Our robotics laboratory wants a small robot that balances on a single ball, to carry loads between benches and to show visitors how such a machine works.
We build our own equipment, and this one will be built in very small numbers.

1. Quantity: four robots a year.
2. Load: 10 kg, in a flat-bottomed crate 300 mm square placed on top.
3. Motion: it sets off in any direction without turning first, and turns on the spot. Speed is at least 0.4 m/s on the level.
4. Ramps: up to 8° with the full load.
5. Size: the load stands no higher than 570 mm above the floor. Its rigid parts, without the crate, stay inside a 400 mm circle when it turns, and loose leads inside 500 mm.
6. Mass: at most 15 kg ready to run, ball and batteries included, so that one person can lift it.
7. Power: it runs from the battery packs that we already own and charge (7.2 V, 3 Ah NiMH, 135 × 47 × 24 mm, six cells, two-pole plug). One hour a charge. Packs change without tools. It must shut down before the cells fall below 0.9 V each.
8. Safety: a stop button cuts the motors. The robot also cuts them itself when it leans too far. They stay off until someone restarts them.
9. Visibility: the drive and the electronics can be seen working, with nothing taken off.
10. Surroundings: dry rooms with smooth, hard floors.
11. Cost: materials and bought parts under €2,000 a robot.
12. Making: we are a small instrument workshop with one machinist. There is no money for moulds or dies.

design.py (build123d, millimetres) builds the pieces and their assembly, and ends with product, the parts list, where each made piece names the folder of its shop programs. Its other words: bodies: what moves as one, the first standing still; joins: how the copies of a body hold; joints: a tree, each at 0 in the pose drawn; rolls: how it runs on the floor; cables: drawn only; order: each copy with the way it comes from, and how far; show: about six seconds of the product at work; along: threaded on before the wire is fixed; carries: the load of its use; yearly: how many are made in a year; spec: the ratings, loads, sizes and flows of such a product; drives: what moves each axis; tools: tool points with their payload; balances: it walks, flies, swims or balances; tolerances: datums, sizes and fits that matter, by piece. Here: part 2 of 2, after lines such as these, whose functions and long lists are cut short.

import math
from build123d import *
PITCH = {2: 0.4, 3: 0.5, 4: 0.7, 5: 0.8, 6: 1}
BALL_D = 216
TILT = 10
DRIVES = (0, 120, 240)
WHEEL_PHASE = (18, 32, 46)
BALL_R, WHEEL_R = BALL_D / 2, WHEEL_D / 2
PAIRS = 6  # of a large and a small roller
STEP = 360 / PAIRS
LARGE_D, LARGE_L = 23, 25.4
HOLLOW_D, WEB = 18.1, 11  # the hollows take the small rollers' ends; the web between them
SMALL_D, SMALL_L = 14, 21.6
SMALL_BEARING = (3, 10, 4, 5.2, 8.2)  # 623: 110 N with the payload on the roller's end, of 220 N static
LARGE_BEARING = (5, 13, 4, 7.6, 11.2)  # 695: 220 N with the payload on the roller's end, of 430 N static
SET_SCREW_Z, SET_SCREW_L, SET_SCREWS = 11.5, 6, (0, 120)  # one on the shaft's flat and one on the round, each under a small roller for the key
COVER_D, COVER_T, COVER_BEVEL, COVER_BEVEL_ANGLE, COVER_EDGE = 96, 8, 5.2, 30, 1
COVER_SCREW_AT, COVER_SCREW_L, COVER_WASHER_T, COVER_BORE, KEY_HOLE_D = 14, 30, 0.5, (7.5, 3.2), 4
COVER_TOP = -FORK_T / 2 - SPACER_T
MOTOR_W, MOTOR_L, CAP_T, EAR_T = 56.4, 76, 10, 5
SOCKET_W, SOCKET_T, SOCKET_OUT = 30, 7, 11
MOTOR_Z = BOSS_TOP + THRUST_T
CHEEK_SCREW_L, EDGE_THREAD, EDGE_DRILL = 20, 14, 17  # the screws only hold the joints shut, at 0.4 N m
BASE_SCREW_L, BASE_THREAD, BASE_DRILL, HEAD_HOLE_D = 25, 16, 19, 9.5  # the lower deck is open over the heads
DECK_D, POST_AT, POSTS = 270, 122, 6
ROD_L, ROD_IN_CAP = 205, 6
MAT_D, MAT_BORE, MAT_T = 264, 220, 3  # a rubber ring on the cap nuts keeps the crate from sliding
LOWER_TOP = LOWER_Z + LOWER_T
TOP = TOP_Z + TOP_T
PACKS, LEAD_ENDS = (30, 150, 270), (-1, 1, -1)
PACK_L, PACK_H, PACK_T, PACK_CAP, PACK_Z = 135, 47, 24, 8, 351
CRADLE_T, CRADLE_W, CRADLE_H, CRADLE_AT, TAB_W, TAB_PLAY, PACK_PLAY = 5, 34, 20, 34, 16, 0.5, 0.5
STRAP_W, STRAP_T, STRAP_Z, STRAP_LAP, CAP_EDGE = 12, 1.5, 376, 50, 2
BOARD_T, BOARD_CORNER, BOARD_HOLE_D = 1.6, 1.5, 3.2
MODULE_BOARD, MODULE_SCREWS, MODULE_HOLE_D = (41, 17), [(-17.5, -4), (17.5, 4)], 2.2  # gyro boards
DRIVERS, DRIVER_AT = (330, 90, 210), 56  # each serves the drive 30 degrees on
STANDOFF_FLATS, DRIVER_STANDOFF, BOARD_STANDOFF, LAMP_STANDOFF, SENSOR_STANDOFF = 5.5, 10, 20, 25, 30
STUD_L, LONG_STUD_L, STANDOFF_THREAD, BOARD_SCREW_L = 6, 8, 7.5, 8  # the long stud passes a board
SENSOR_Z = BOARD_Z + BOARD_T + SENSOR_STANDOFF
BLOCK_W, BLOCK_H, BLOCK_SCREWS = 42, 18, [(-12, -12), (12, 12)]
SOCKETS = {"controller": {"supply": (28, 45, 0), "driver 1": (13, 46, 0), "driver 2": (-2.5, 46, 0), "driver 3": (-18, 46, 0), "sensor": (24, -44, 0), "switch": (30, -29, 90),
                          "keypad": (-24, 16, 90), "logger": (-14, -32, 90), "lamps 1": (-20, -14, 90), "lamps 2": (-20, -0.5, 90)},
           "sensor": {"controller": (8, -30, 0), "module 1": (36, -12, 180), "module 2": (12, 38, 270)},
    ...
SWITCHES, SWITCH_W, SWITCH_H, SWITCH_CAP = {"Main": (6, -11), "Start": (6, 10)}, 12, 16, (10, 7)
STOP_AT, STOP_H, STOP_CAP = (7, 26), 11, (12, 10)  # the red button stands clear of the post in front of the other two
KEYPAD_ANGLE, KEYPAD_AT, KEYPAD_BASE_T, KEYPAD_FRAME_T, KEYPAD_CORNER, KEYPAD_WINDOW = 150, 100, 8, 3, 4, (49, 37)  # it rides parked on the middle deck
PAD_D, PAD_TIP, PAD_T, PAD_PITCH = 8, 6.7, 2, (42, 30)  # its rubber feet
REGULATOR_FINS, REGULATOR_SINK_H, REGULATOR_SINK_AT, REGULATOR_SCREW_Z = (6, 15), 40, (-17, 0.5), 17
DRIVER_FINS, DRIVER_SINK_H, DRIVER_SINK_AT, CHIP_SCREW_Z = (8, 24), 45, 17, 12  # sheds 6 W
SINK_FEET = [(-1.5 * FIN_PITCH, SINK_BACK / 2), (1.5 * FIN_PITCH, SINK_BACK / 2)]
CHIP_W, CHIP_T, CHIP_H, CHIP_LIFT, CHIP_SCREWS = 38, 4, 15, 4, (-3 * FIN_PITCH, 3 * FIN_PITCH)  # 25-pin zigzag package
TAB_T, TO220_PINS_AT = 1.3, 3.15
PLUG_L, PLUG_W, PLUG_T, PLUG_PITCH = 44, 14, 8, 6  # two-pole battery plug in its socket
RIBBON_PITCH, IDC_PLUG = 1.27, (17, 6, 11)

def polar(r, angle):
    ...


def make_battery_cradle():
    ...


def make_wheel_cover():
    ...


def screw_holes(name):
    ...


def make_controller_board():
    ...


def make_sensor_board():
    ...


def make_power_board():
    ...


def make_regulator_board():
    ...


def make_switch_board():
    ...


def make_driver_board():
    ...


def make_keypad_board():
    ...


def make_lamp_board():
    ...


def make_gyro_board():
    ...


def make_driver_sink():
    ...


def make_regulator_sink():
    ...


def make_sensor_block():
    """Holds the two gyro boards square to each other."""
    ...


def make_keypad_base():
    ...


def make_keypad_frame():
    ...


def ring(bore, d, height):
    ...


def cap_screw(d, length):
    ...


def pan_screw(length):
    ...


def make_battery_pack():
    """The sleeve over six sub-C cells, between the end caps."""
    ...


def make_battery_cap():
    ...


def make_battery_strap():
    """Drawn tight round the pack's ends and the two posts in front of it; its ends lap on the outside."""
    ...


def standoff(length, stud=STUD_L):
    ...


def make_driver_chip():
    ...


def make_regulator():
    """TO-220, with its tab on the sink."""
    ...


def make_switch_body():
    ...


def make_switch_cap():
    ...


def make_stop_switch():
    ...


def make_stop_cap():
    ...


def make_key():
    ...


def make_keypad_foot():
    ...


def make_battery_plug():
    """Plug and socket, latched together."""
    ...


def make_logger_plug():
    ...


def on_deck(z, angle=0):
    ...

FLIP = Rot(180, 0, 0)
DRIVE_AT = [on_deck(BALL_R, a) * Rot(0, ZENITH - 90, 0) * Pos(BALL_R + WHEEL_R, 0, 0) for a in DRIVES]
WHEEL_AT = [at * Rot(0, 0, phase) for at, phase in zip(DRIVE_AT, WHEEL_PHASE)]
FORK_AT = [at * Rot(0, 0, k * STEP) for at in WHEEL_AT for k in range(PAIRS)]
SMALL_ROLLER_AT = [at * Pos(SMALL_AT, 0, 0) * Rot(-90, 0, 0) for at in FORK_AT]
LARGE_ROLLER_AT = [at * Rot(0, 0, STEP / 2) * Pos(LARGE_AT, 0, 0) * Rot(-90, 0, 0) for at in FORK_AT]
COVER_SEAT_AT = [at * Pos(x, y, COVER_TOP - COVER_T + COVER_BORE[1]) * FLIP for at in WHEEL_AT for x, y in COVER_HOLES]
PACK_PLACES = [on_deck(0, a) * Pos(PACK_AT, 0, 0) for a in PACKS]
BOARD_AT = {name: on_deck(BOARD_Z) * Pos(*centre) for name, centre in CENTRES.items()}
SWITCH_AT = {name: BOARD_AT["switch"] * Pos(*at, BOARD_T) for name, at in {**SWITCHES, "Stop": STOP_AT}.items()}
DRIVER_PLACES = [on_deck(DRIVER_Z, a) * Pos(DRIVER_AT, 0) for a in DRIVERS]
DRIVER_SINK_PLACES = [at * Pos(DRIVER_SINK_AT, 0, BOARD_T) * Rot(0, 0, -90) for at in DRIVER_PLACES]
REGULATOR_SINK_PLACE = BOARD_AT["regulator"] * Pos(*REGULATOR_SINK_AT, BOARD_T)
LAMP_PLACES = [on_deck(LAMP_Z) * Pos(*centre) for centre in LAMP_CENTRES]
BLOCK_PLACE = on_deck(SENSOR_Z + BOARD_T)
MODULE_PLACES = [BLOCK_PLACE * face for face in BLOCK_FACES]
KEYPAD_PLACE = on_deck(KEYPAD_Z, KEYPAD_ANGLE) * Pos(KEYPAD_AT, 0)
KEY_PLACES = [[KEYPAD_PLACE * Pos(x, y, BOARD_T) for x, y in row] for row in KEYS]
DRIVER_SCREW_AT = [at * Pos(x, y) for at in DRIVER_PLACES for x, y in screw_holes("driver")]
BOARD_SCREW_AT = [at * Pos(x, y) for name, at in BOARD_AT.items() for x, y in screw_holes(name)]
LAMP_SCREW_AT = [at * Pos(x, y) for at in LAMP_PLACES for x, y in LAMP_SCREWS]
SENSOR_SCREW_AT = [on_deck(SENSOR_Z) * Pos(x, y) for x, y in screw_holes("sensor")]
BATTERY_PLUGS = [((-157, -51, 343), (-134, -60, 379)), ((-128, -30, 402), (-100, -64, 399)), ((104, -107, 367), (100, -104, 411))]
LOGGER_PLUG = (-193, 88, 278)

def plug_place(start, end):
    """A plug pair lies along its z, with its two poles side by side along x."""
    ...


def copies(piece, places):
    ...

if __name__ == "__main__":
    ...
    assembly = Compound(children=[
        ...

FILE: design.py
        *copies(make_wheel_cover(), [at * Pos(0, 0, COVER_TOP - COVER_T) for at in WHEEL_AT]),  # Wheel cover
        *copies(ring(3.2, 7, COVER_WASHER_T), COVER_SEAT_AT),  # Cover washer
        *copies(pan_screw(COVER_SCREW_L), [at * Pos(0, 0, COVER_WASHER_T) for at in COVER_SEAT_AT]),  # Cover screw, locking patch
        *copies(make_battery_cradle(), [at * Pos(0, s * CRADLE_AT + CRADLE_T / 2, LOWER_TOP) * Rot(90, 0, 0) for at in PACK_PLACES for s in (-1, 1)]),  # Battery cradle
        *copies(make_battery_pack(), [at * Pos(0, 0, PACK_Z + PACK_H / 2) for at in PACK_PLACES[::2]]),  # Green battery pack
        PACK_PLACES[1] * Pos(0, 0, PACK_Z + PACK_H / 2) * make_battery_pack(),  # White battery pack
        *copies(make_battery_cap(), [at * Rot(0, 0, a) * Pos(0, PACK_L / 2 - PACK_CAP, PACK_Z + PACK_H / 2) for at in PACK_PLACES for a in (0, 180)]),  # Battery end cap
        *copies(make_battery_strap(), [at * Pos(0, 0, STRAP_Z) for at in PACK_PLACES]),  # Battery strap
        *copies(make_driver_board(), DRIVER_PLACES),  # Driver board
        *copies(make_driver_sink(), DRIVER_SINK_PLACES),  # Driver sink
        *copies(make_driver_chip(), DRIVER_SINK_PLACES),  # Driver chip
        *copies(pan_screw(8), [at * Pos(x, -CHIP_T, CHIP_SCREW_Z) * Rot(90, 0, 0) for at in DRIVER_SINK_PLACES for x in CHIP_SCREWS]),  # Chip screw
        BOARD_AT["controller"] * make_controller_board(),  # Controller board
        BOARD_AT["power"] * make_power_board(),  # Power board
        BOARD_AT["regulator"] * make_regulator_board(),  # Regulator board
        BOARD_AT["switch"] * make_switch_board(),  # Switch board
        REGULATOR_SINK_PLACE * make_regulator_sink(),  # Regulator sink
        REGULATOR_SINK_PLACE * make_regulator(),  # Regulator
        REGULATOR_SINK_PLACE * Pos(0, -TAB_T, REGULATOR_SCREW_Z) * Rot(90, 0, 0) * pan_screw(6),  # Regulator screw
        *copies(pan_screw(6), [at * Pos(x, y, -BOARD_T) * FLIP for at in (*DRIVER_SINK_PLACES, REGULATOR_SINK_PLACE) for x, y in SINK_FEET]),  # Sink screw
        SWITCH_AT["Main"] * make_switch_body(),  # Main switch
        SWITCH_AT["Main"] * Pos(0, 0, SWITCH_H) * make_switch_cap(),  # Main button
        SWITCH_AT["Start"] * make_switch_body(),  # Start switch
        SWITCH_AT["Start"] * Pos(0, 0, SWITCH_H) * make_switch_cap(),  # Start button
        SWITCH_AT["Stop"] * make_stop_switch(),  # Stop switch
        SWITCH_AT["Stop"] * Pos(0, 0, STOP_H) * make_stop_cap(),  # Stop button
        *copies(make_lamp_board(), LAMP_PLACES),  # Lamp board
        on_deck(SENSOR_Z) * make_sensor_board(),  # Sensor board
        BLOCK_PLACE * make_sensor_block(),  # Sensor block
        *copies(pan_screw(8), [BLOCK_PLACE * Pos(x, y, -BOARD_T) * FLIP for x, y in BLOCK_SCREWS]),  # Block screw
        *copies(make_gyro_board(), MODULE_PLACES),  # Gyro board
        *copies(cap_screw(2, 6), [at * Pos(x, y, BOARD_T) for at in MODULE_PLACES for x, y in MODULE_SCREWS]),  # Gyro screw
        *copies(standoff(DRIVER_STANDOFF), [at * Pos(0, 0, -DRIVER_STANDOFF) for at in DRIVER_SCREW_AT]),  # Driver standoff
        *copies(standoff(BOARD_STANDOFF), [at * Pos(0, 0, -BOARD_STANDOFF) for at in BOARD_SCREW_AT]),  # Board standoff
        *copies(standoff(LAMP_STANDOFF), [at * Pos(0, 0, -LAMP_STANDOFF) for at in LAMP_SCREW_AT]),  # Lamp standoff
        *copies(standoff(SENSOR_STANDOFF, LONG_STUD_L), [at * Pos(0, 0, -SENSOR_STANDOFF) for at in SENSOR_SCREW_AT]),  # Sensor standoff
        *copies(pan_screw(BOARD_SCREW_L), [at * Pos(0, 0, BOARD_T) for at in (*DRIVER_SCREW_AT, *BOARD_SCREW_AT[4:], *LAMP_SCREW_AT, *SENSOR_SCREW_AT)]),  # Board screw
        KEYPAD_PLACE * Pos(0, 0, -KEYPAD_FRAME_T - KEYPAD_BASE_T) * make_keypad_base(),  # Keypad base
        *copies(make_keypad_foot(), [KEYPAD_PLACE * Pos(0, 0, -KEYPAD_FRAME_T - KEYPAD_BASE_T) * at for at in GridLocations(*PAD_PITCH, 2, 2)]),  # Keypad foot
        KEYPAD_PLACE * Pos(0, 0, -KEYPAD_FRAME_T) * make_keypad_frame(),  # Keypad frame
        KEYPAD_PLACE * make_keypad_board(),  # Keypad board
        *copies(pan_screw(12), [KEYPAD_PLACE * Pos(x, y, BOARD_T) for x, y in screw_holes("keypad")]),  # Keypad screw
        *copies(make_key(), KEY_PLACES[0]),  # Orange key
        *copies(make_key(), KEY_PLACES[1]),  # Blue key
        *copies(make_key(), KEY_PLACES[2]),  # Red key
        *copies(make_battery_plug(), [on_deck(0) * plug_place(*ends) for ends in BATTERY_PLUGS]),  # Battery plug
        on_deck(0) * Pos(*LOGGER_PLUG) * Rot(0, 0, -45) * make_logger_plug(),  # Logger plug
    ])


# The product


def point(place, *at):
    return [round(v, 3) for v in (place * Pos(*at or (0, 0, 0))).position]


def way(place, *along):
    return [round(v, 5) for v in (Rot(*place.orientation) * Pos(*along)).position]


def named(name, *numbers):
    return [f"{name}-{n + 1}" for n in numbers]


def block(name, k, size):
    """The k-th run of so many copies."""
    return named(name, *range(k * size, (k + 1) * size))


def put(what, direction=None, travel=30):
    return {"put": what, "from": direction, "travel": travel} if direction else {"put": what}


def made(folder, material, finish):
    return {"folder": folder, "material": material, "finish": finish}


def thread(d, start, along, length, male=False):
    return {"male": male, "d": d, "pitch": PITCH[d], "from": list(start), "to": [a + b * length for a, b in zip(start, along)]}


def bought(name, material, finish, grams, **more):
    return {"bought": name, "material": material, "finish": finish, "grams": grams, **more}


ABOVE, BELOW = [0, 0, 1], [0, 0, -1]
MOTOR = "NEMA 23 stepper motor, 56 x 76, double shaft 8, 1.8 degrees, 2 N m bipolar, 1.5 A"
THRUST = "thrust ball bearing F8-16M, 8 x 16 x 5"
PACK = "NiMH battery stick pack 7.2 V 3 Ah, six sub-C cells, with thermal fuse"
SWITCH = {name: f"{kind} push switch 12 x 12 for circuit boards, 30 V 1 A" for name, kind in (("Main", "latching"), ("Start", "momentary"), ("Stop", "normally closed momentary"))}
# The screws that turn with a wheel are locked; those near acrylic have a dry patch, since liquid lock would craze it
SET_SCREW, FORK_SCREW, COVER_SCREW = "Hub set screw, thread lock", "Fork screw, locking patch", "Cover screw, locking patch"
PACK_COPIES = ("Green battery pack-1", "White battery pack-1", "Green battery pack-2")
MOTOR_PARTS = ("Motor stator", "Motor winding", "Motor flange", "Motor rear cap", "Motor socket", "Motor rotor")

# The acrylic pieces are annealed at 80 C after cutting and tapping, which their steps leave out
pieces = {
    "Ball": bought("bowling ball 216 mm, 8 lb, undrilled, sprayed with liquid rubber", "polyester resin", "#1478c8 paint", 3800),
    "Drive base": made("drive_base", "acrylic", "clear"),
    "Lower deck": made("lower_deck", "acrylic", "clear"),
    "Middle deck": made("middle_deck", "acrylic", "clear"),
    "Top deck": made("top_deck", "acrylic", "clear"),
    "Lower sleeve": made("lower_sleeve", "acetal (POM)", "black plastic"),
    "Upper sleeve": made("upper_sleeve", "acetal (POM)", "black plastic"),
    "Cheek": made("cheek", "acrylic", "clear"),
    "Mirrored cheek": made("mirrored_cheek", "acrylic", "clear"),
    "Face plate": made("face_plate", "acrylic", "clear"),
    "Saddle plate": made("saddle_plate", "acrylic", "clear"),
    "Wheel hub": made("wheel_hub", "aluminium 6061-T6", "aluminium"),
    "Roller fork": made("roller_fork", "aluminium 7075-T6", "aluminium"),
    "Small roller": made("small_roller", "brass C360", "brass"),
    "Large roller": made("large_roller", "brass C360", "brass"),
    "Long axle": made("long_axle", "stainless steel 303", "ground steel"),
    "Short axle": made("short_axle", "stainless steel 303", "ground steel"),
    "Cover spacer": made("cover_spacer", "acrylic", "clear"),
    "Wheel cover": made("wheel_cover", "acrylic", "clear"),
    "Battery cradle": made("battery_cradle", "acrylic", "clear"),
    "Driver sink": made("driver_sink", "aluminium 6063-T6", "black anodised"),
    "Regulator sink": made("regulator_sink", "aluminium 6063-T6", "black anodised"),
    "Sensor block": made("sensor_block", "acrylic", "#e6e0d6 plastic"),
    "Keypad base": made("keypad_base", "acrylic", "clear"),
    "Keypad frame": made("keypad_frame", "acrylic", "clear"),
    **{f"{name} board": made(f"{name.lower()}_board", "FR4", "#14603a plastic") for name in ("Controller", "Lamp", "Gyro")},
    **{f"{name} board": made(f"{name.lower()}_board", "FR4", "#b07a3c plastic") for name in ("Sensor", "Power", "Regulator", "Switch", "Driver", "Keypad")},
    "Post rod": {"bought": f"ROD M6x{ROD_L}", "finish": "zinc steel"},
    "Post washer": {"bought": "ISO7089 M6", "finish": "zinc steel"},
    "Post nut": {"bought": "ISO4032 M6", "finish": "zinc steel"},
    "Thin nut": {"bought": "ISO4035 M6", "finish": "zinc steel"},
    "Lock nut": {"bought": "ISO7040 M6", "finish": "zinc steel"},
    "Cap nut": {"bought": "DIN1587 M6", "finish": "chrome"},
    "Cheek screw": {"bought": f"ISO4762 M5x{CHEEK_SCREW_L}", "finish": "blackened steel"},
    "Base screw": {"bought": f"ISO4762 M5x{BASE_SCREW_L}", "finish": "blackened steel"},
    "Base washer": {"bought": "ISO7089 M5", "finish": "zinc steel"},
    "Motor screw": {"bought": "ISO4762 M4x14", "finish": "zinc steel"},
    SET_SCREW: {"bought": f"ISO4026 M4x{SET_SCREW_L}", "finish": "zinc steel"},
    FORK_SCREW: {"bought": "ISO4762 M3x10", "finish": "blackened steel"},
    COVER_SCREW: {"bought": f"ISO7045 M3x{COVER_SCREW_L}", "finish": "zinc steel"},
    "Cover washer": {"bought": "ISO7089 M3", "finish": "zinc steel"},
    "Motor stator": bought(MOTOR, "laminated steel", "black paint", 400),
    "Motor winding": bought(MOTOR, "copper", "copper", 130),
    "Motor flange": bought(MOTOR, "die-cast aluminium", "aluminium", 55),
    "Motor rear cap": bought(MOTOR, "die-cast aluminium", "aluminium", 48),
    "Motor bearing": bought(MOTOR, "bearing steel", "ground steel", 12),
    "Motor socket": bought(MOTOR, "PA6", "white plastic", 3),
    "Motor rotor": bought(MOTOR, "steel", "ground steel", 380),
    "Thrust bearing seat": bought(THRUST, "bearing steel", "ground steel", 1.6),
    "Thrust bearing race": bought(THRUST, "bearing steel", "ground steel", 2.6),
    **{f"{size} bearing {part} ring": {"bought": f"BEARING {number}", "finish": "ground steel"} for size, number in (("Small", 623), ("Large", 695)) for part in ("outer", "inner")},
    "Green battery pack": bought(PACK, "nickel steel cells in a PVC sleeve", "#1d7a50 plastic", 350),
    "White battery pack": bought(PACK, "nickel steel cells in a PVC sleeve", "#e4e4de plastic", 350),
    "Battery end cap": bought(PACK, "ABS", "black plastic", 5),
    "Driver chip": bought("TA8435H microstep driver, 25-pin zigzag package, 1.5 A, 2.5 A peak", "epoxy and copper", "black plastic", 7),
    "Regulator": bought("L7805 voltage regulator, TO-220, 5 V 1.5 A", "epoxy and copper", "black plastic", 2),
    **{f"{name} switch": bought(unit, "PA6", "#8c8a70 plastic" if name == "Stop" else "white plastic", 3) for name, unit in SWITCH.items()},
    **{f"{name} button": bought(unit, "PC", "#d02030 plastic" if name == "Stop" else "#2a6df0 plastic", 0.6) for name, unit in SWITCH.items()},
    **{f"{colour} key": bought(f"tactile switch 12 x 12 with {colour.lower()} square cap", "ABS", f"{colour.lower()} plastic", 1.3) for colour in ("Orange", "Blue", "Red")},
    "Battery plug": bought("two-pole battery plug and socket, keyed, 15 A", "PA6", "white plastic", 5),
    "Logger plug": bought("IDC ribbon socket 2 x 5, keyed", "PBT-GF30", "black plastic", 1.4),
    **{f"{use} standoff": bought(f"nylon hexagon spacer M3 x {length} + {stud}, male-female", "PA6", "white plastic", round(length * 0.03, 1), threads=[
        thread(3, (0, 0, 0), (0, 0, -1), stud, male=True), thread(3, (0, 0, length), (0, 0, -1), STANDOFF_THREAD)])
       for use, length, stud in (("Driver", DRIVER_STANDOFF, STUD_L), ("Board", BOARD_STANDOFF, STUD_L), ("Lamp", LAMP_STANDOFF, STUD_L), ("Sensor", SENSOR_STANDOFF, LONG_STUD_L))},
    **{f"{use} screw": {"bought": f"ISO7045 M3x{length}", "finish": "zinc steel"} for use, length in (("Board", BOARD_SCREW_L), ("Sink", 6), ("Regulator", 6), ("Chip", 8), ("Block", 8), ("Keypad", 12))},
    "Keypad foot": {"bought": f"FOOT {PAD_D}x{PAD_T}", "finish": "black rubber"},
    "Gyro screw": {"bought": "ISO4762 M2x6", "finish": "zinc steel"},
    "Battery strap": bought(f"hook-and-loop strap {STRAP_W} x 400, back to back", "nylon fabric", "#1c3cb4 plastic", 3, flexible=True),
    "Crate mat": bought(f"solid rubber sheet {MAT_T} mm, cut to a ring {MAT_D} x {MAT_BORE}", "rubber", "black rubber", 60),
}

bodies = {"ball": ["Ball-1"]}
joints, drives, joins, order = [], [], [], []
for w, at in enumerate(WHEEL_AT):
    wheel, forks = f"wheel {w + 1}", range(w * PAIRS, (w + 1) * PAIRS)
    axis, back = way(at, 0, 0, 1), way(at, 0, 0, -1)
    bodies[wheel] = [*[f"{n}-{w + 1}" for n in ("Wheel hub", "Motor rotor", "Thrust bearing race", "Cover spacer", "Wheel cover")], *block(SET_SCREW, w, len(SET_SCREWS)),
                     *block("Cover washer", w, 3), *block(COVER_SCREW, w, 3), *[c for n in ("Roller fork", FORK_SCREW, "Long axle", "Short axle") for c in block(n, w, PAIRS)],
                     *[c for size in ("Small", "Large") for c in block(f"{size} bearing inner ring", w, 2 * PAIRS)]]
    joints.append({"name": wheel, "type": "hinge", "on": "frame", "moves": wheel, "at": point(at, 0, 0, MOTOR_Z), "axis": axis})
    drives.append({"joint": wheel, "by": [f"Motor stator-{w + 1}", f"Motor rotor-{w + 1}"], "rated": 1.3, "peak": 2, "speed": 366})
    for k in forks:
        for size, places in (("Small", SMALL_ROLLER_AT), ("Large", LARGE_ROLLER_AT)):
            name, roller_copy = f"{size.lower()} roller {k + 1}", f"{size} roller-{k + 1}"
            outer, inner = (block(f"{size} bearing {part} ring", k, 2) for part in ("outer", "inner"))
            bodies[name] = [roller_copy, *outer]
            joints.append({"name": name, "type": "hinge", "on": wheel, "moves": name, "at": point(places[k]), "axis": way(places[k], 0, 0, 1)})
            joins += [[c, roller_copy, "press"] for c in outer]
            order.append({"group": name, "steps": [put([roller_copy]), *[put([outer[n], inner[n]], way(places[k], 0, 0, end), 15) for n, end in enumerate((1, -1))]]})
        joins.append([f"Long axle-{k + 1}", f"Roller fork-{k + 1}", "press"])
        order.append({"group": f"fork {k + 1}", "steps": [put(named("Roller fork", k)), put([f"@small roller {k + 1}"], way(FORK_AT[k], 1, 0, 0), 20),
                                                         put(named("Long axle", k), way(FORK_AT[k], 0, 1, 0), 35)]})
    # The ring is threaded dry as two halves, which close along two opposite axles. It stays limp until it is screwed into the hub, and comes apart the same way
    for h, half in enumerate((forks[:PAIRS // 2], forks[PAIRS // 2:])):
        steps = []
        for k in half:
            steps += [put([f"@fork {k + 1}"], way(LARGE_ROLLER_AT[k - 1], 0, 0, 1) if steps else None, 20),
                      put(named("Short axle", k), way(LARGE_ROLLER_AT[k], 0, 0, 1), 20), put([f"@large roller {k + 1}"], way(LARGE_ROLLER_AT[k], 0, 0, 1), 30)]
        order.append({"group": f"half ring {2 * w + h + 1}", "steps": steps})
    order.append({"group": f"omniwheel {w + 1}", "steps": [
        put([f"@half ring {2 * w + 1}"]), put([f"@half ring {2 * w + 2}"], way(LARGE_ROLLER_AT[forks[PAIRS // 2 - 1]], 0, 0, 1), 30),
        put(named("Wheel hub", w), axis), put(block(FORK_SCREW, w, PAIRS), back), put(named("Cover spacer", w), back), put(named("Wheel cover", w), back),
        put(block("Cover washer", w, 3), back), put(block(COVER_SCREW, w, 3), back, 40)]})
    left, right = way(DRIVE_AT[w], 0, -1, 0), way(DRIVE_AT[w], 0, 1, 0)
    order.append({"group": f"drive {w + 1}", "steps": [
        put(named("Face plate", w)), put([*[f"{n}-{w + 1}" for n in MOTOR_PARTS], *block("Motor bearing", w, 2)], back), put(block("Motor screw", w, 4), back, 90),
        put(named("Mirrored cheek", w), left), put(named("Cheek screw", 6 * w, 6 * w + 1), left), put(named("Saddle plate", w), right, 70),
        put(named("Cheek screw", 6 * w + 2), left), put(named("Cheek", w), right), put(block("Cheek screw", 2 * w + 1, 3), right),
        put([f"Thrust bearing seat-{w + 1}", f"Thrust bearing race-{w + 1}"], back), put([f"@omniwheel {w + 1}"], back),
        *[put([c], way(at, *polar(1, a), 0), 50) for c, a in zip(block(SET_SCREW, w, len(SET_SCREWS)), SET_SCREWS)]]})

for k, at in enumerate(DRIVER_SINK_PLACES):
    order.append({"group": f"driver {k + 1}", "steps": [put(named("Driver board", k)), put(named("Driver sink", k), ABOVE), put(block("Sink screw", k, 2), BELOW),
                                                       put(named("Driver chip", k), ABOVE), put(block("Chip screw", k, 2), way(at, 0, -1, 0))]})
    joins.append([f"Driver chip-{k + 1}", f"Driver board-{k + 1}", "solder"])
KEY_COPIES = [c for colour in ("Orange", "Blue", "Red") for c in block(f"{colour} key", 0, 2)]
order += [
    {"group": "regulator", "steps": [put(["Regulator board-1"]), put(["Regulator sink-1"], ABOVE), put(block("Sink screw", 3, 2), BELOW), put(["Regulator-1"], ABOVE),
                                     put(["Regulator screw-1"], way(REGULATOR_SINK_PLACE, 0, -1, 0))]},
    {"group": "switches", "steps": [put(["Switch board-1"]), *[put([f"{name} switch-1", f"{name} button-1"], ABOVE) for name in SWITCH]]},
    {"group": "sensors", "steps": [put(["Sensor block-1"]), *[step for k, at in enumerate(MODULE_PLACES) for step in (
        put(named("Gyro board", k), way(at, 0, 0, 1)), put(block("Gyro screw", k, 2), way(at, 0, 0, 1)))], put(["Sensor board-1"], BELOW), put(block("Block screw", 0, 2), BELOW)]},
    {"group": "keypad", "steps": [put(["Keypad base-1"]), put(["Keypad frame-1"], ABOVE), put(["Keypad board-1"], ABOVE), put(KEY_COPIES, ABOVE), put(block("Keypad screw", 0, 4), ABOVE),
                                  put(block("Keypad foot", 0, 4), BELOW)]},
    {"group": "lower bay", "steps": [put(["Lower deck-1"]), put(block("Battery cradle", 0, 6), ABOVE), put(block("Driver standoff", 0, 12), ABOVE),
                                     *[put([f"@driver {k + 1}"], ABOVE, 50) for k in range(len(DRIVERS))], put(block("Board screw", 0, 12), ABOVE, 50)]},
    {"group": "upper bay", "steps": [put(["Middle deck-1"]), put(block("Board standoff", 0, 16), ABOVE), put(block("Lamp standoff", 0, 4), ABOVE),
                                     *[put([c], ABOVE, 50) for c in ("Controller board-1", "Power board-1", "@regulator", "@switches")], put(block("Lamp board", 0, 2), ABOVE),
                                     put(named("Board screw", *range(12, 28)), ABOVE, 50), put(block("Sensor standoff", 0, 4), ABOVE, 50), put(["@sensors"], ABOVE),
                                     put(block("Board screw", 7, 4), ABOVE)]},
    {"group": "posts", "steps": [put(["Drive base-1"]), put(block("Post washer", 1, POSTS), ABOVE), put(block("Thin nut", 0, POSTS), ABOVE), put(block("Post rod", 0, POSTS), ABOVE),
                                 put(block("Post washer", 0, POSTS), BELOW), put(block("Lock nut", 0, POSTS), BELOW)]},
    put(["@posts"]), *[step for w in range(len(DRIVES)) for step in (put([f"@drive {w + 1}"], BELOW), put(block("Base washer", w, 4), ABOVE), put(block("Base screw", w, 4), ABOVE))],
    put(block("Post washer", 2, POSTS), ABOVE, 200), put(["@lower bay"], ABOVE, 200), put(block("Post washer", 3, POSTS), ABOVE, 200),
    put(block("Post nut", 0, POSTS), ABOVE, 200), put(block("Thin nut", 1, POSTS), ABOVE, 200), put(block("Post nut", 1, POSTS), ABOVE, 200), put(block("Lower sleeve", 0, POSTS), ABOVE, 170),
    put(["@upper bay"], ABOVE, 110), put(block("Upper sleeve", 0, POSTS), ABOVE, 100), put(["@keypad"], ABOVE, 100),
    put(["Top deck-1"], ABOVE), put(block("Post washer", 4, POSTS), ABOVE), put(block("Cap nut", 0, POSTS), ABOVE), put(["Crate mat-1"], ABOVE),
    *[put([pack, *block("Battery end cap", k, 2)], way(PACK_PLACES[k], 0, LEAD_ENDS[k], 0), 180) for k, pack in enumerate(PACK_COPIES)],
    {"put": block("Battery strap", 0, len(PACKS)), "in_place": "tied"},
    *[put(named("Battery plug", k), way(on_deck(0), *end[:2], 0), 60) for k, (_, end) in enumerate(BATTERY_PLUGS)], put(["Logger plug-1"], BELOW),
    put(["Ball-1"], BELOW, 100)]
joins += [["Regulator-1", "Regulator board-1", "solder"], *[[c, *to] for c in block("Keypad foot", 0, 4) for to in (("Keypad base-1", "glue"), ("Middle deck-1", "rests"))],
          *[[f"{name} switch-1", "Switch board-1", "solder"] for name in SWITCH], *[[c, "Keypad board-1", "solder"] for c in KEY_COPIES],
          *[[c, "Lower deck-1", "glue"] for c in block("Battery cradle", 0, 6)],
          *[["Crate mat-1", c, "rests"] for c in block("Cap nut", 0, POSTS)],
          *[[f"Battery strap-{k + 1}", c, "tie"] for k in range(len(PACKS)) for c in (*block("Battery end cap", k, 2), *block("Lower sleeve", k, 2))],
          *[[c, pack, "glue"] for k, pack in enumerate(PACK_COPIES) for c in block("Battery end cap", k, 2)]]

# The frame is all that is neither the ball nor part of a wheel. It only rests on the ball, through one roller of each wheel.
# The three wheels turn the loose ball by friction, and only their control holds the body up
listed = lambda steps: [c for step in steps for c in (step["put"] if "put" in step else listed(step["steps"])) if c[0] != "@"]
turning = {c for body in bodies.values() for c in body}
bodies["frame"] = [c for c in listed(order) if c not in turning]
joints.insert(0, {"name": "body", "type": "ball", "on": "ball", "moves": "frame", "at": [0, 0, BALL_R], "axis": [0, 0, 1], "lifts_off": True,
                  "range": {"tilt": [-TILT, TILT], "lean": [-TILT, TILT], "turn": [-360, 360]}})


def lead(corners, d, colour):
    """A cable along straight runs between corners of the decks' frame, each corner rounded as widely as its runs allow."""
    points = [(on_deck(0) * Pos(c)).position for c in corners]
    runs = [b - a for a, b in zip(points, points[1:])]
    room = [run.length / (1 if k in (0, len(runs) - 1) else 2) for k, run in enumerate(runs)]
    through = [(points[0], runs[0])]
    for k, corner in enumerate(points[1:-1]):
        cut = min(room[k], room[k + 1])
        through += [(corner - runs[k].normalized() * cut, runs[k]), (corner + runs[k + 1].normalized() * cut, runs[k + 1])]
    through.append((points[-1], runs[-1]))
    kept = [through[0], *[b for a, b in zip(through, through[1:]) if (a[0] - b[0]).length > 0.5]]
    return {"d": d, "finish": f"{colour} plastic", "through": [["frame", [round(v, 2) for v in p], [round(v, 3) for v in t.normalized()]] for p, t in kept]}


def flat(corners, colours, d, pitch=None):
    """Leads side by side; each corner is (point, the way across them)."""
    step = lambda k: (k - (len(colours) - 1) / 2) * (pitch or d)
    return [lead([Vector(p) + Vector(across).normalized() * step(k) for p, across in corners], d, colour) for k, colour in enumerate(colours)]


def local(place, *at):
    return (on_deck(0).inverse() * place * Pos(*at)).position


def socket(place, kind, name, height):
    """A corner at a socket: its point, and the way across its leads, from the first to the last."""
    x, y, angle = SOCKETS[kind][name]
    return local(place, x, y, BOARD_T + height), local(place, *polar(1, angle), 0) - local(place, 0, 0, 0)


def above(p, z):
    return Vector(p.X, p.Y, z)


def rising(corner, z):
    return [corner, (above(corner[0], z), corner[1])]


def falling(corner, z, across):
    """Straight down from z into a socket, with the twist that it needs."""
    end, last = corner
    half = math.degrees(math.atan2(Vector(across).cross(last).Z, Vector(across).dot(last))) / 2
    return [(above(end, z), across), (above(end, (z + end.Z) / 2), Vector(across).rotate(Axis.Z, half)), corner]


def pole(plug, end, side, out=-3):
    return (plug_place(*BATTERY_PLUGS[plug]) * Pos(side * PLUG_PITCH / 2, 0, end * (PLUG_L / 2 + out))).position


def into(plug, end, side, out=10):
    return [pole(plug, end, side, out), pole(plug, end, side)]


def from_pack(k, end, z, out=14):
    return [local(PACK_PLACES[k], 0, end * (PACK_L / 2 + past), z) for past in (-1.5, out)]


# Supply: three packs in series give 21.6 V, 2 A in use and 5 A for a moment, through their plugs to the power board and its 5 A blade fuse.
# Main rail, 21.6 V: relay K1, closed by the main switch and dropped at 17 V. Through a 0.25 A fuse it feeds the regulator, whose 5 V 0.2 A rail goes to the controller.
# Motor rails, 21.6 V, 0.6 A each and 1.9 A for a moment: relays K2 to K4. The start button latches them; the red stop button or the controller drops all three.
# Each motor: its own TA8435H driver on four leads, 1.4 A a phase (1.3 N m), or 2.2 A for a moment (2 N m) while boost is high.
# The driver's 5 V, step, direction, enable and boost come from the controller on a six-way ribbon.
# Four leads from the switch board give the controller the battery's voltage and the state of the motor relays, and let it drop them.
# Each gyro board: 5 V and two analogue lines, through the sensor board's filters and its ribbon to the controller's converter.
# Lamp boards, keypad and logger plug: 5 V and signals from the controller. There are no brakes, encoders or fans.
RED, BLACK = "#c8283c", "black"
RAINBOW = ("#7a4420", "#d02820", "#f08018", "#f0d020", "#20904a", "#2050b0", "#503070", "grey", "white", "white")
X, Y, Z, SIDEWAYS = (1, 0, 0), (0, 1, 0), (0, 0, 1), (1, -1, 0)
CONTROLLER, POWER, REGULATOR = (BOARD_AT[name] for name in ("controller", "power", "regulator"))
cables = []

for w, (drive, driver) in enumerate(zip(DRIVE_AT, DRIVER_PLACES)):
    name, deck_frame = f"driver {w + 1}", on_deck(0, DRIVES[w])
    plug, end = local(drive, MOTOR_W / 2 + 7, 0, MOTOR_Z + SOCKET_T - 1), socket(driver, "driver", "motor", 9)[0]
    out, side, along = (local(at, *v) - local(at, 0, 0, 0) for at, v in ((deck_frame, X), (deck_frame, Y), (driver, X)))
    run = [(plug, side * 3), (local(drive, MOTOR_W / 2 + 7, 0, MOTOR_Z + 14), side * 2.4), (local(drive, 59, 3, 45), (side + out) * 1), (local(drive, 58, -7, 65), Vector(Z) * 1.3),
           (local(deck_frame, 104, -4, 307), side * -1.3), (local(deck_frame, 96, 0, 330.2), side * -1.3), (local(deck_frame, 72, 0, 330.2), side * -1.3),
           (local(deck_frame, 68, 2, 350), side * -1.3), (local(deck_frame, 70, 6, 372), (side + along) * -1), (above(end, 372), along * -2), (end, along * -2.5)]
    cables += [lead([p + across * (k - 1.5) for p, across in run], 1.3, colour) for k, colour in enumerate(("#8c1c34", "#e8d090", "#303030", "#f0e0c8"))]
    start, end = socket(POWER, "power", name, 11), socket(driver, "driver", "power", 11)
    drop = start[0] + Vector(0, 9.8, 0)
    cables += flat([*rising(start, 458), (above(drop, 458), X), (above(drop, 402 - 5 * w), X), *falling(end, 392 - 5 * w, X)], (RED, BLACK), 1.6, 3)
    start, end = socket(CONTROLLER, "controller", name, 7), socket(driver, "driver", "signal", 7)
    drop = Vector(start[0].X, 58, 0) - Vector(start[0].X / 8, 0, 0)
    cables += flat([*rising(start, 456), (above(drop, 456), X), (above(drop, 408 - 3 * w), X), *falling(end, 396 - 3 * w, X)], RAINBOW[1:7], 1, RIBBON_PITCH)
for k, at in enumerate(LAMP_PLACES):
    cables += flat([*rising(socket(CONTROLLER, "controller", f"lamps {k + 1}", 7), 458), *rising(socket(at, "lamp", "controller", 7), 458)[::-1]], RAINBOW[1:6], 1, RIBBON_PITCH)
for k, at in enumerate(MODULE_PLACES):
    start, end = socket(at, "module", "sensor", 4), socket(on_deck(SENSOR_Z), "sensor", f"module {k + 1}", 4)
    cables += flat([start, (above(end[0], start[0].Z), start[1] + end[1]), end], (RED, "yellow", "white", BLACK), 0.8, 1)
start, end = socket(POWER, "power", "regulator", 11), socket(REGULATOR, "regulator", "in", 11)
cables += flat([*rising(start, 462), ((52, -58, 462), SIDEWAYS), ((52, 80, 462), X), *rising(end, 462)[::-1]], (RED, BLACK), 1.4, 3)
start, end = socket(REGULATOR, "regulator", "out", 9), socket(CONTROLLER, "controller", "supply", 9)
cables += flat([*rising(start, 460), *rising(end, 460)[::-1]], ("orange", "#2050b0"), 1.4, 2.5)
start, end = socket(POWER, "power", "switch", 9), socket(BOARD_AT["switch"], "switch", "power", 9)
cables += flat([*rising(start, 456), ((66, -66, 456), SIDEWAYS), *rising(end, 460)[::-1]], (RED, "yellow", "orange", BLACK), 1.2, 1.8)
start, end = socket(BOARD_AT["switch"], "switch", "controller", 7), socket(CONTROLLER, "controller", "switch", 7)
cables += flat([*rising(start, 455), *rising(end, 455)[::-1]], RAINBOW[4:8], 1, RIBBON_PITCH)
start, end = socket(on_deck(SENSOR_Z), "sensor", "controller", 7), socket(CONTROLLER, "controller", "sensor", 7)
cables += flat([*rising(start, 486), ((20, -57, 486), X), ((24, -57, 463), X), *rising(end, 463)[::-1]], RAINBOW[2:9], 1.2, RIBBON_PITCH)
start, end = socket(CONTROLLER, "controller", "keypad", 6), socket(KEYPAD_PLACE, "keypad", "ribbon", -BOARD_T - 3)
cables += flat([*rising(start, 464), ((-56, 14, 464), Y), ((-84, 5, 484), Y), ((-113, -15, 482), (-0.6, 1, 0)), ((-131, -22, 455), (-1, 1, 0)),
                ((-147, -13, 428), (-1, 1, 0)), ((-148, 8, 420), (-1, 1, 0)), ((-128, 20, 427), (-0.5, 1, 0)), (local(KEYPAD_PLACE, 0, 36, -3), end[1]),
                (local(KEYPAD_PLACE, 0, 20, -3), end[1])], RAINBOW, 1.2, RIBBON_PITCH)
cables += flat([*rising(socket(CONTROLLER, "controller", "logger", 13), 465), ((-58, -36, 465), (0, 1, 0.3)), ((-96, -32, 463), (0.3, 0.3, 1)), ((-108, 6, 456), Z),
                ((-131, 18, 436), (-0.4, 0.3, 1)), ((-155, 36, 404), (-0.7, 0.7, 0.7)), ((-175, 59, 356), (-0.7, 0.7, 0.4)), ((*LOGGER_PLUG[:2], 305), (-1, 1, 0)),
                (LOGGER_PLUG, (-1, 1, 0))], RAINBOW, 1.2, RIBBON_PITCH)
feed = socket(POWER, "power", "battery", 11)[0]
for colour, corners in (
        (RED, [*from_pack(1, 1, 391), (-150, -22, 384), (-184, -30, 362), *into(0, -1, 1, 28)]),
        (BLACK, [*from_pack(1, 1, 386), (-146, -30, 376), (-172, -24, 356), *into(0, -1, -1, 22)]),
        (RED, [*from_pack(2, -1, 359), (-116, -78, 361), (-106, -90, 388), *into(1, 1, 1, 14)]),
        (BLACK, [*from_pack(2, -1, 365, 30), *into(1, 1, -1, 26)]),
        (RED, [*from_pack(0, -1, 359), (120, -66, 356), (112, -100, 346), *into(2, -1, 1, 14)]),
        (BLACK, [*from_pack(0, -1, 365), (112, -60, 363), (102, -96, 350), *into(2, -1, -1)]),
        (RED, [*into(1, -1, 1, 15)[::-1], (-150, -36, 386), (-112, -66, 384), (-60, -64, 404), (20, -62, 406), (42, -76, 406), (42, -76, 462), above(feed, 462) + Vector(0, -2, 0), feed + Vector(0, -2, 0)]),
        (RED, [*into(0, 1, 1)[::-1], (-122, -44, 388), (-143, -14, 384), *into(1, -1, -1, 22)]),
        (RED, [*into(0, 1, -1)[::-1], (-100, -72, 388), (-56, -72, 408), (30, -88, 406), (80, -100, 402), (88, -130, 430), *into(2, 1, 1, 22)]),
        (BLACK, [*into(2, 1, -1, 18)[::-1], (120, -92, 424), (102, -84, 400), (40, -70, 400), (40, -70, 462), above(feed, 462) + Vector(0, 2, 0), feed + Vector(0, 2, 0)])):
    cables.append(lead(corners, 2.6, colour))


def performed(*steps, slices=60):
    """Moves from (seconds, travel along x, tilt, lean, turn). Each rim follows the ball under it, and the roller that touches takes up what runs across the rim."""
    moves, angles, before = [], {}, Vector(0, 0, 0)
    for seconds, roll, tilt, lean, turn in steps:
        spin = Vector(lean, math.degrees(roll / BALL_R) - tilt, -turn)
        part = (spin - before) / slices
        for w, at in enumerate(DRIVE_AT):
            shaft, rim = Vector(way(at, 0, 0, 1)), Vector(way(at, 0, 1, 0))
            for n in range(slices):
                angle = angles[f"wheel {w + 1}"] = -(before + part * (n + 1)).dot(shaft) * BALL_R / WHEEL_R
                k, large = divmod(round((180 - WHEEL_PHASE[w] - angle) / (STEP / 2)) % (2 * PAIRS), 2)
                name = f"{'large' if large else 'small'} roller {w * PAIRS + k + 1}"
                if abs(part.dot(rim)) > 0.001:
                    angles[name] = angles.get(name, 0) + part.dot(rim) * BALL_D / (LARGE_D if large else SMALL_D)
        moves.append({"move": {"roll": roll, "body.tilt": tilt, "body.lean": lean, "body.turn": turn, **{name: round(a, 1) for name, a in angles.items()}}, "seconds": seconds})
        before = spin
    return moves


product = {
    "name": "Ball-balancing robot",
    "yearly": 4,
    "pieces": pieces, "bodies": bodies, "joins": joins, "joints": joints, "drives": drives, "cables": cables, "order": order,
    "balances": True,
    # The bearing seats are N7 on the bearings' own sizes
    "tolerances": {f"{size} roller": {"features": [{"at": [0, 0, end * (web - bearing[2]) / 2], "size": band, "ra": 1.6} for end in (-1, 1)]}
                   for size, web, bearing, band in (("Small", SMALL_L, SMALL_BEARING, [-0.009, 0.006]), ("Large", WEB, LARGE_BEARING, [-0.013, 0.005]))},
    "rolls": {"along": [1, 0, 0], "wheels": []},
    "tools": [{"on": "Top deck-1", "at": [0, 0, TOP], "payload_kg": 10}],  # the load lies on the mat over the cap nuts, just above this point
    "carries": [{"on": block("Cap nut", 0, POSTS), "newtons": 100}],
    "show": [{"light": True, "seconds": 0.2},
             *performed((0.6, 60, 6, 0, 0), (1.1, 260, -6, 0, 0), (1.1, 60, 4, 0, 0), (0.6, 0, 0, 6, 0), (0.5, 0, 0, 0, 0), (2.6, 0, 0, 0, 360))],
    "spec": {"grams": 12500, "size": [None, None, 518], "volts": 21.6, "watts": 45, "run_hours": 1},
}
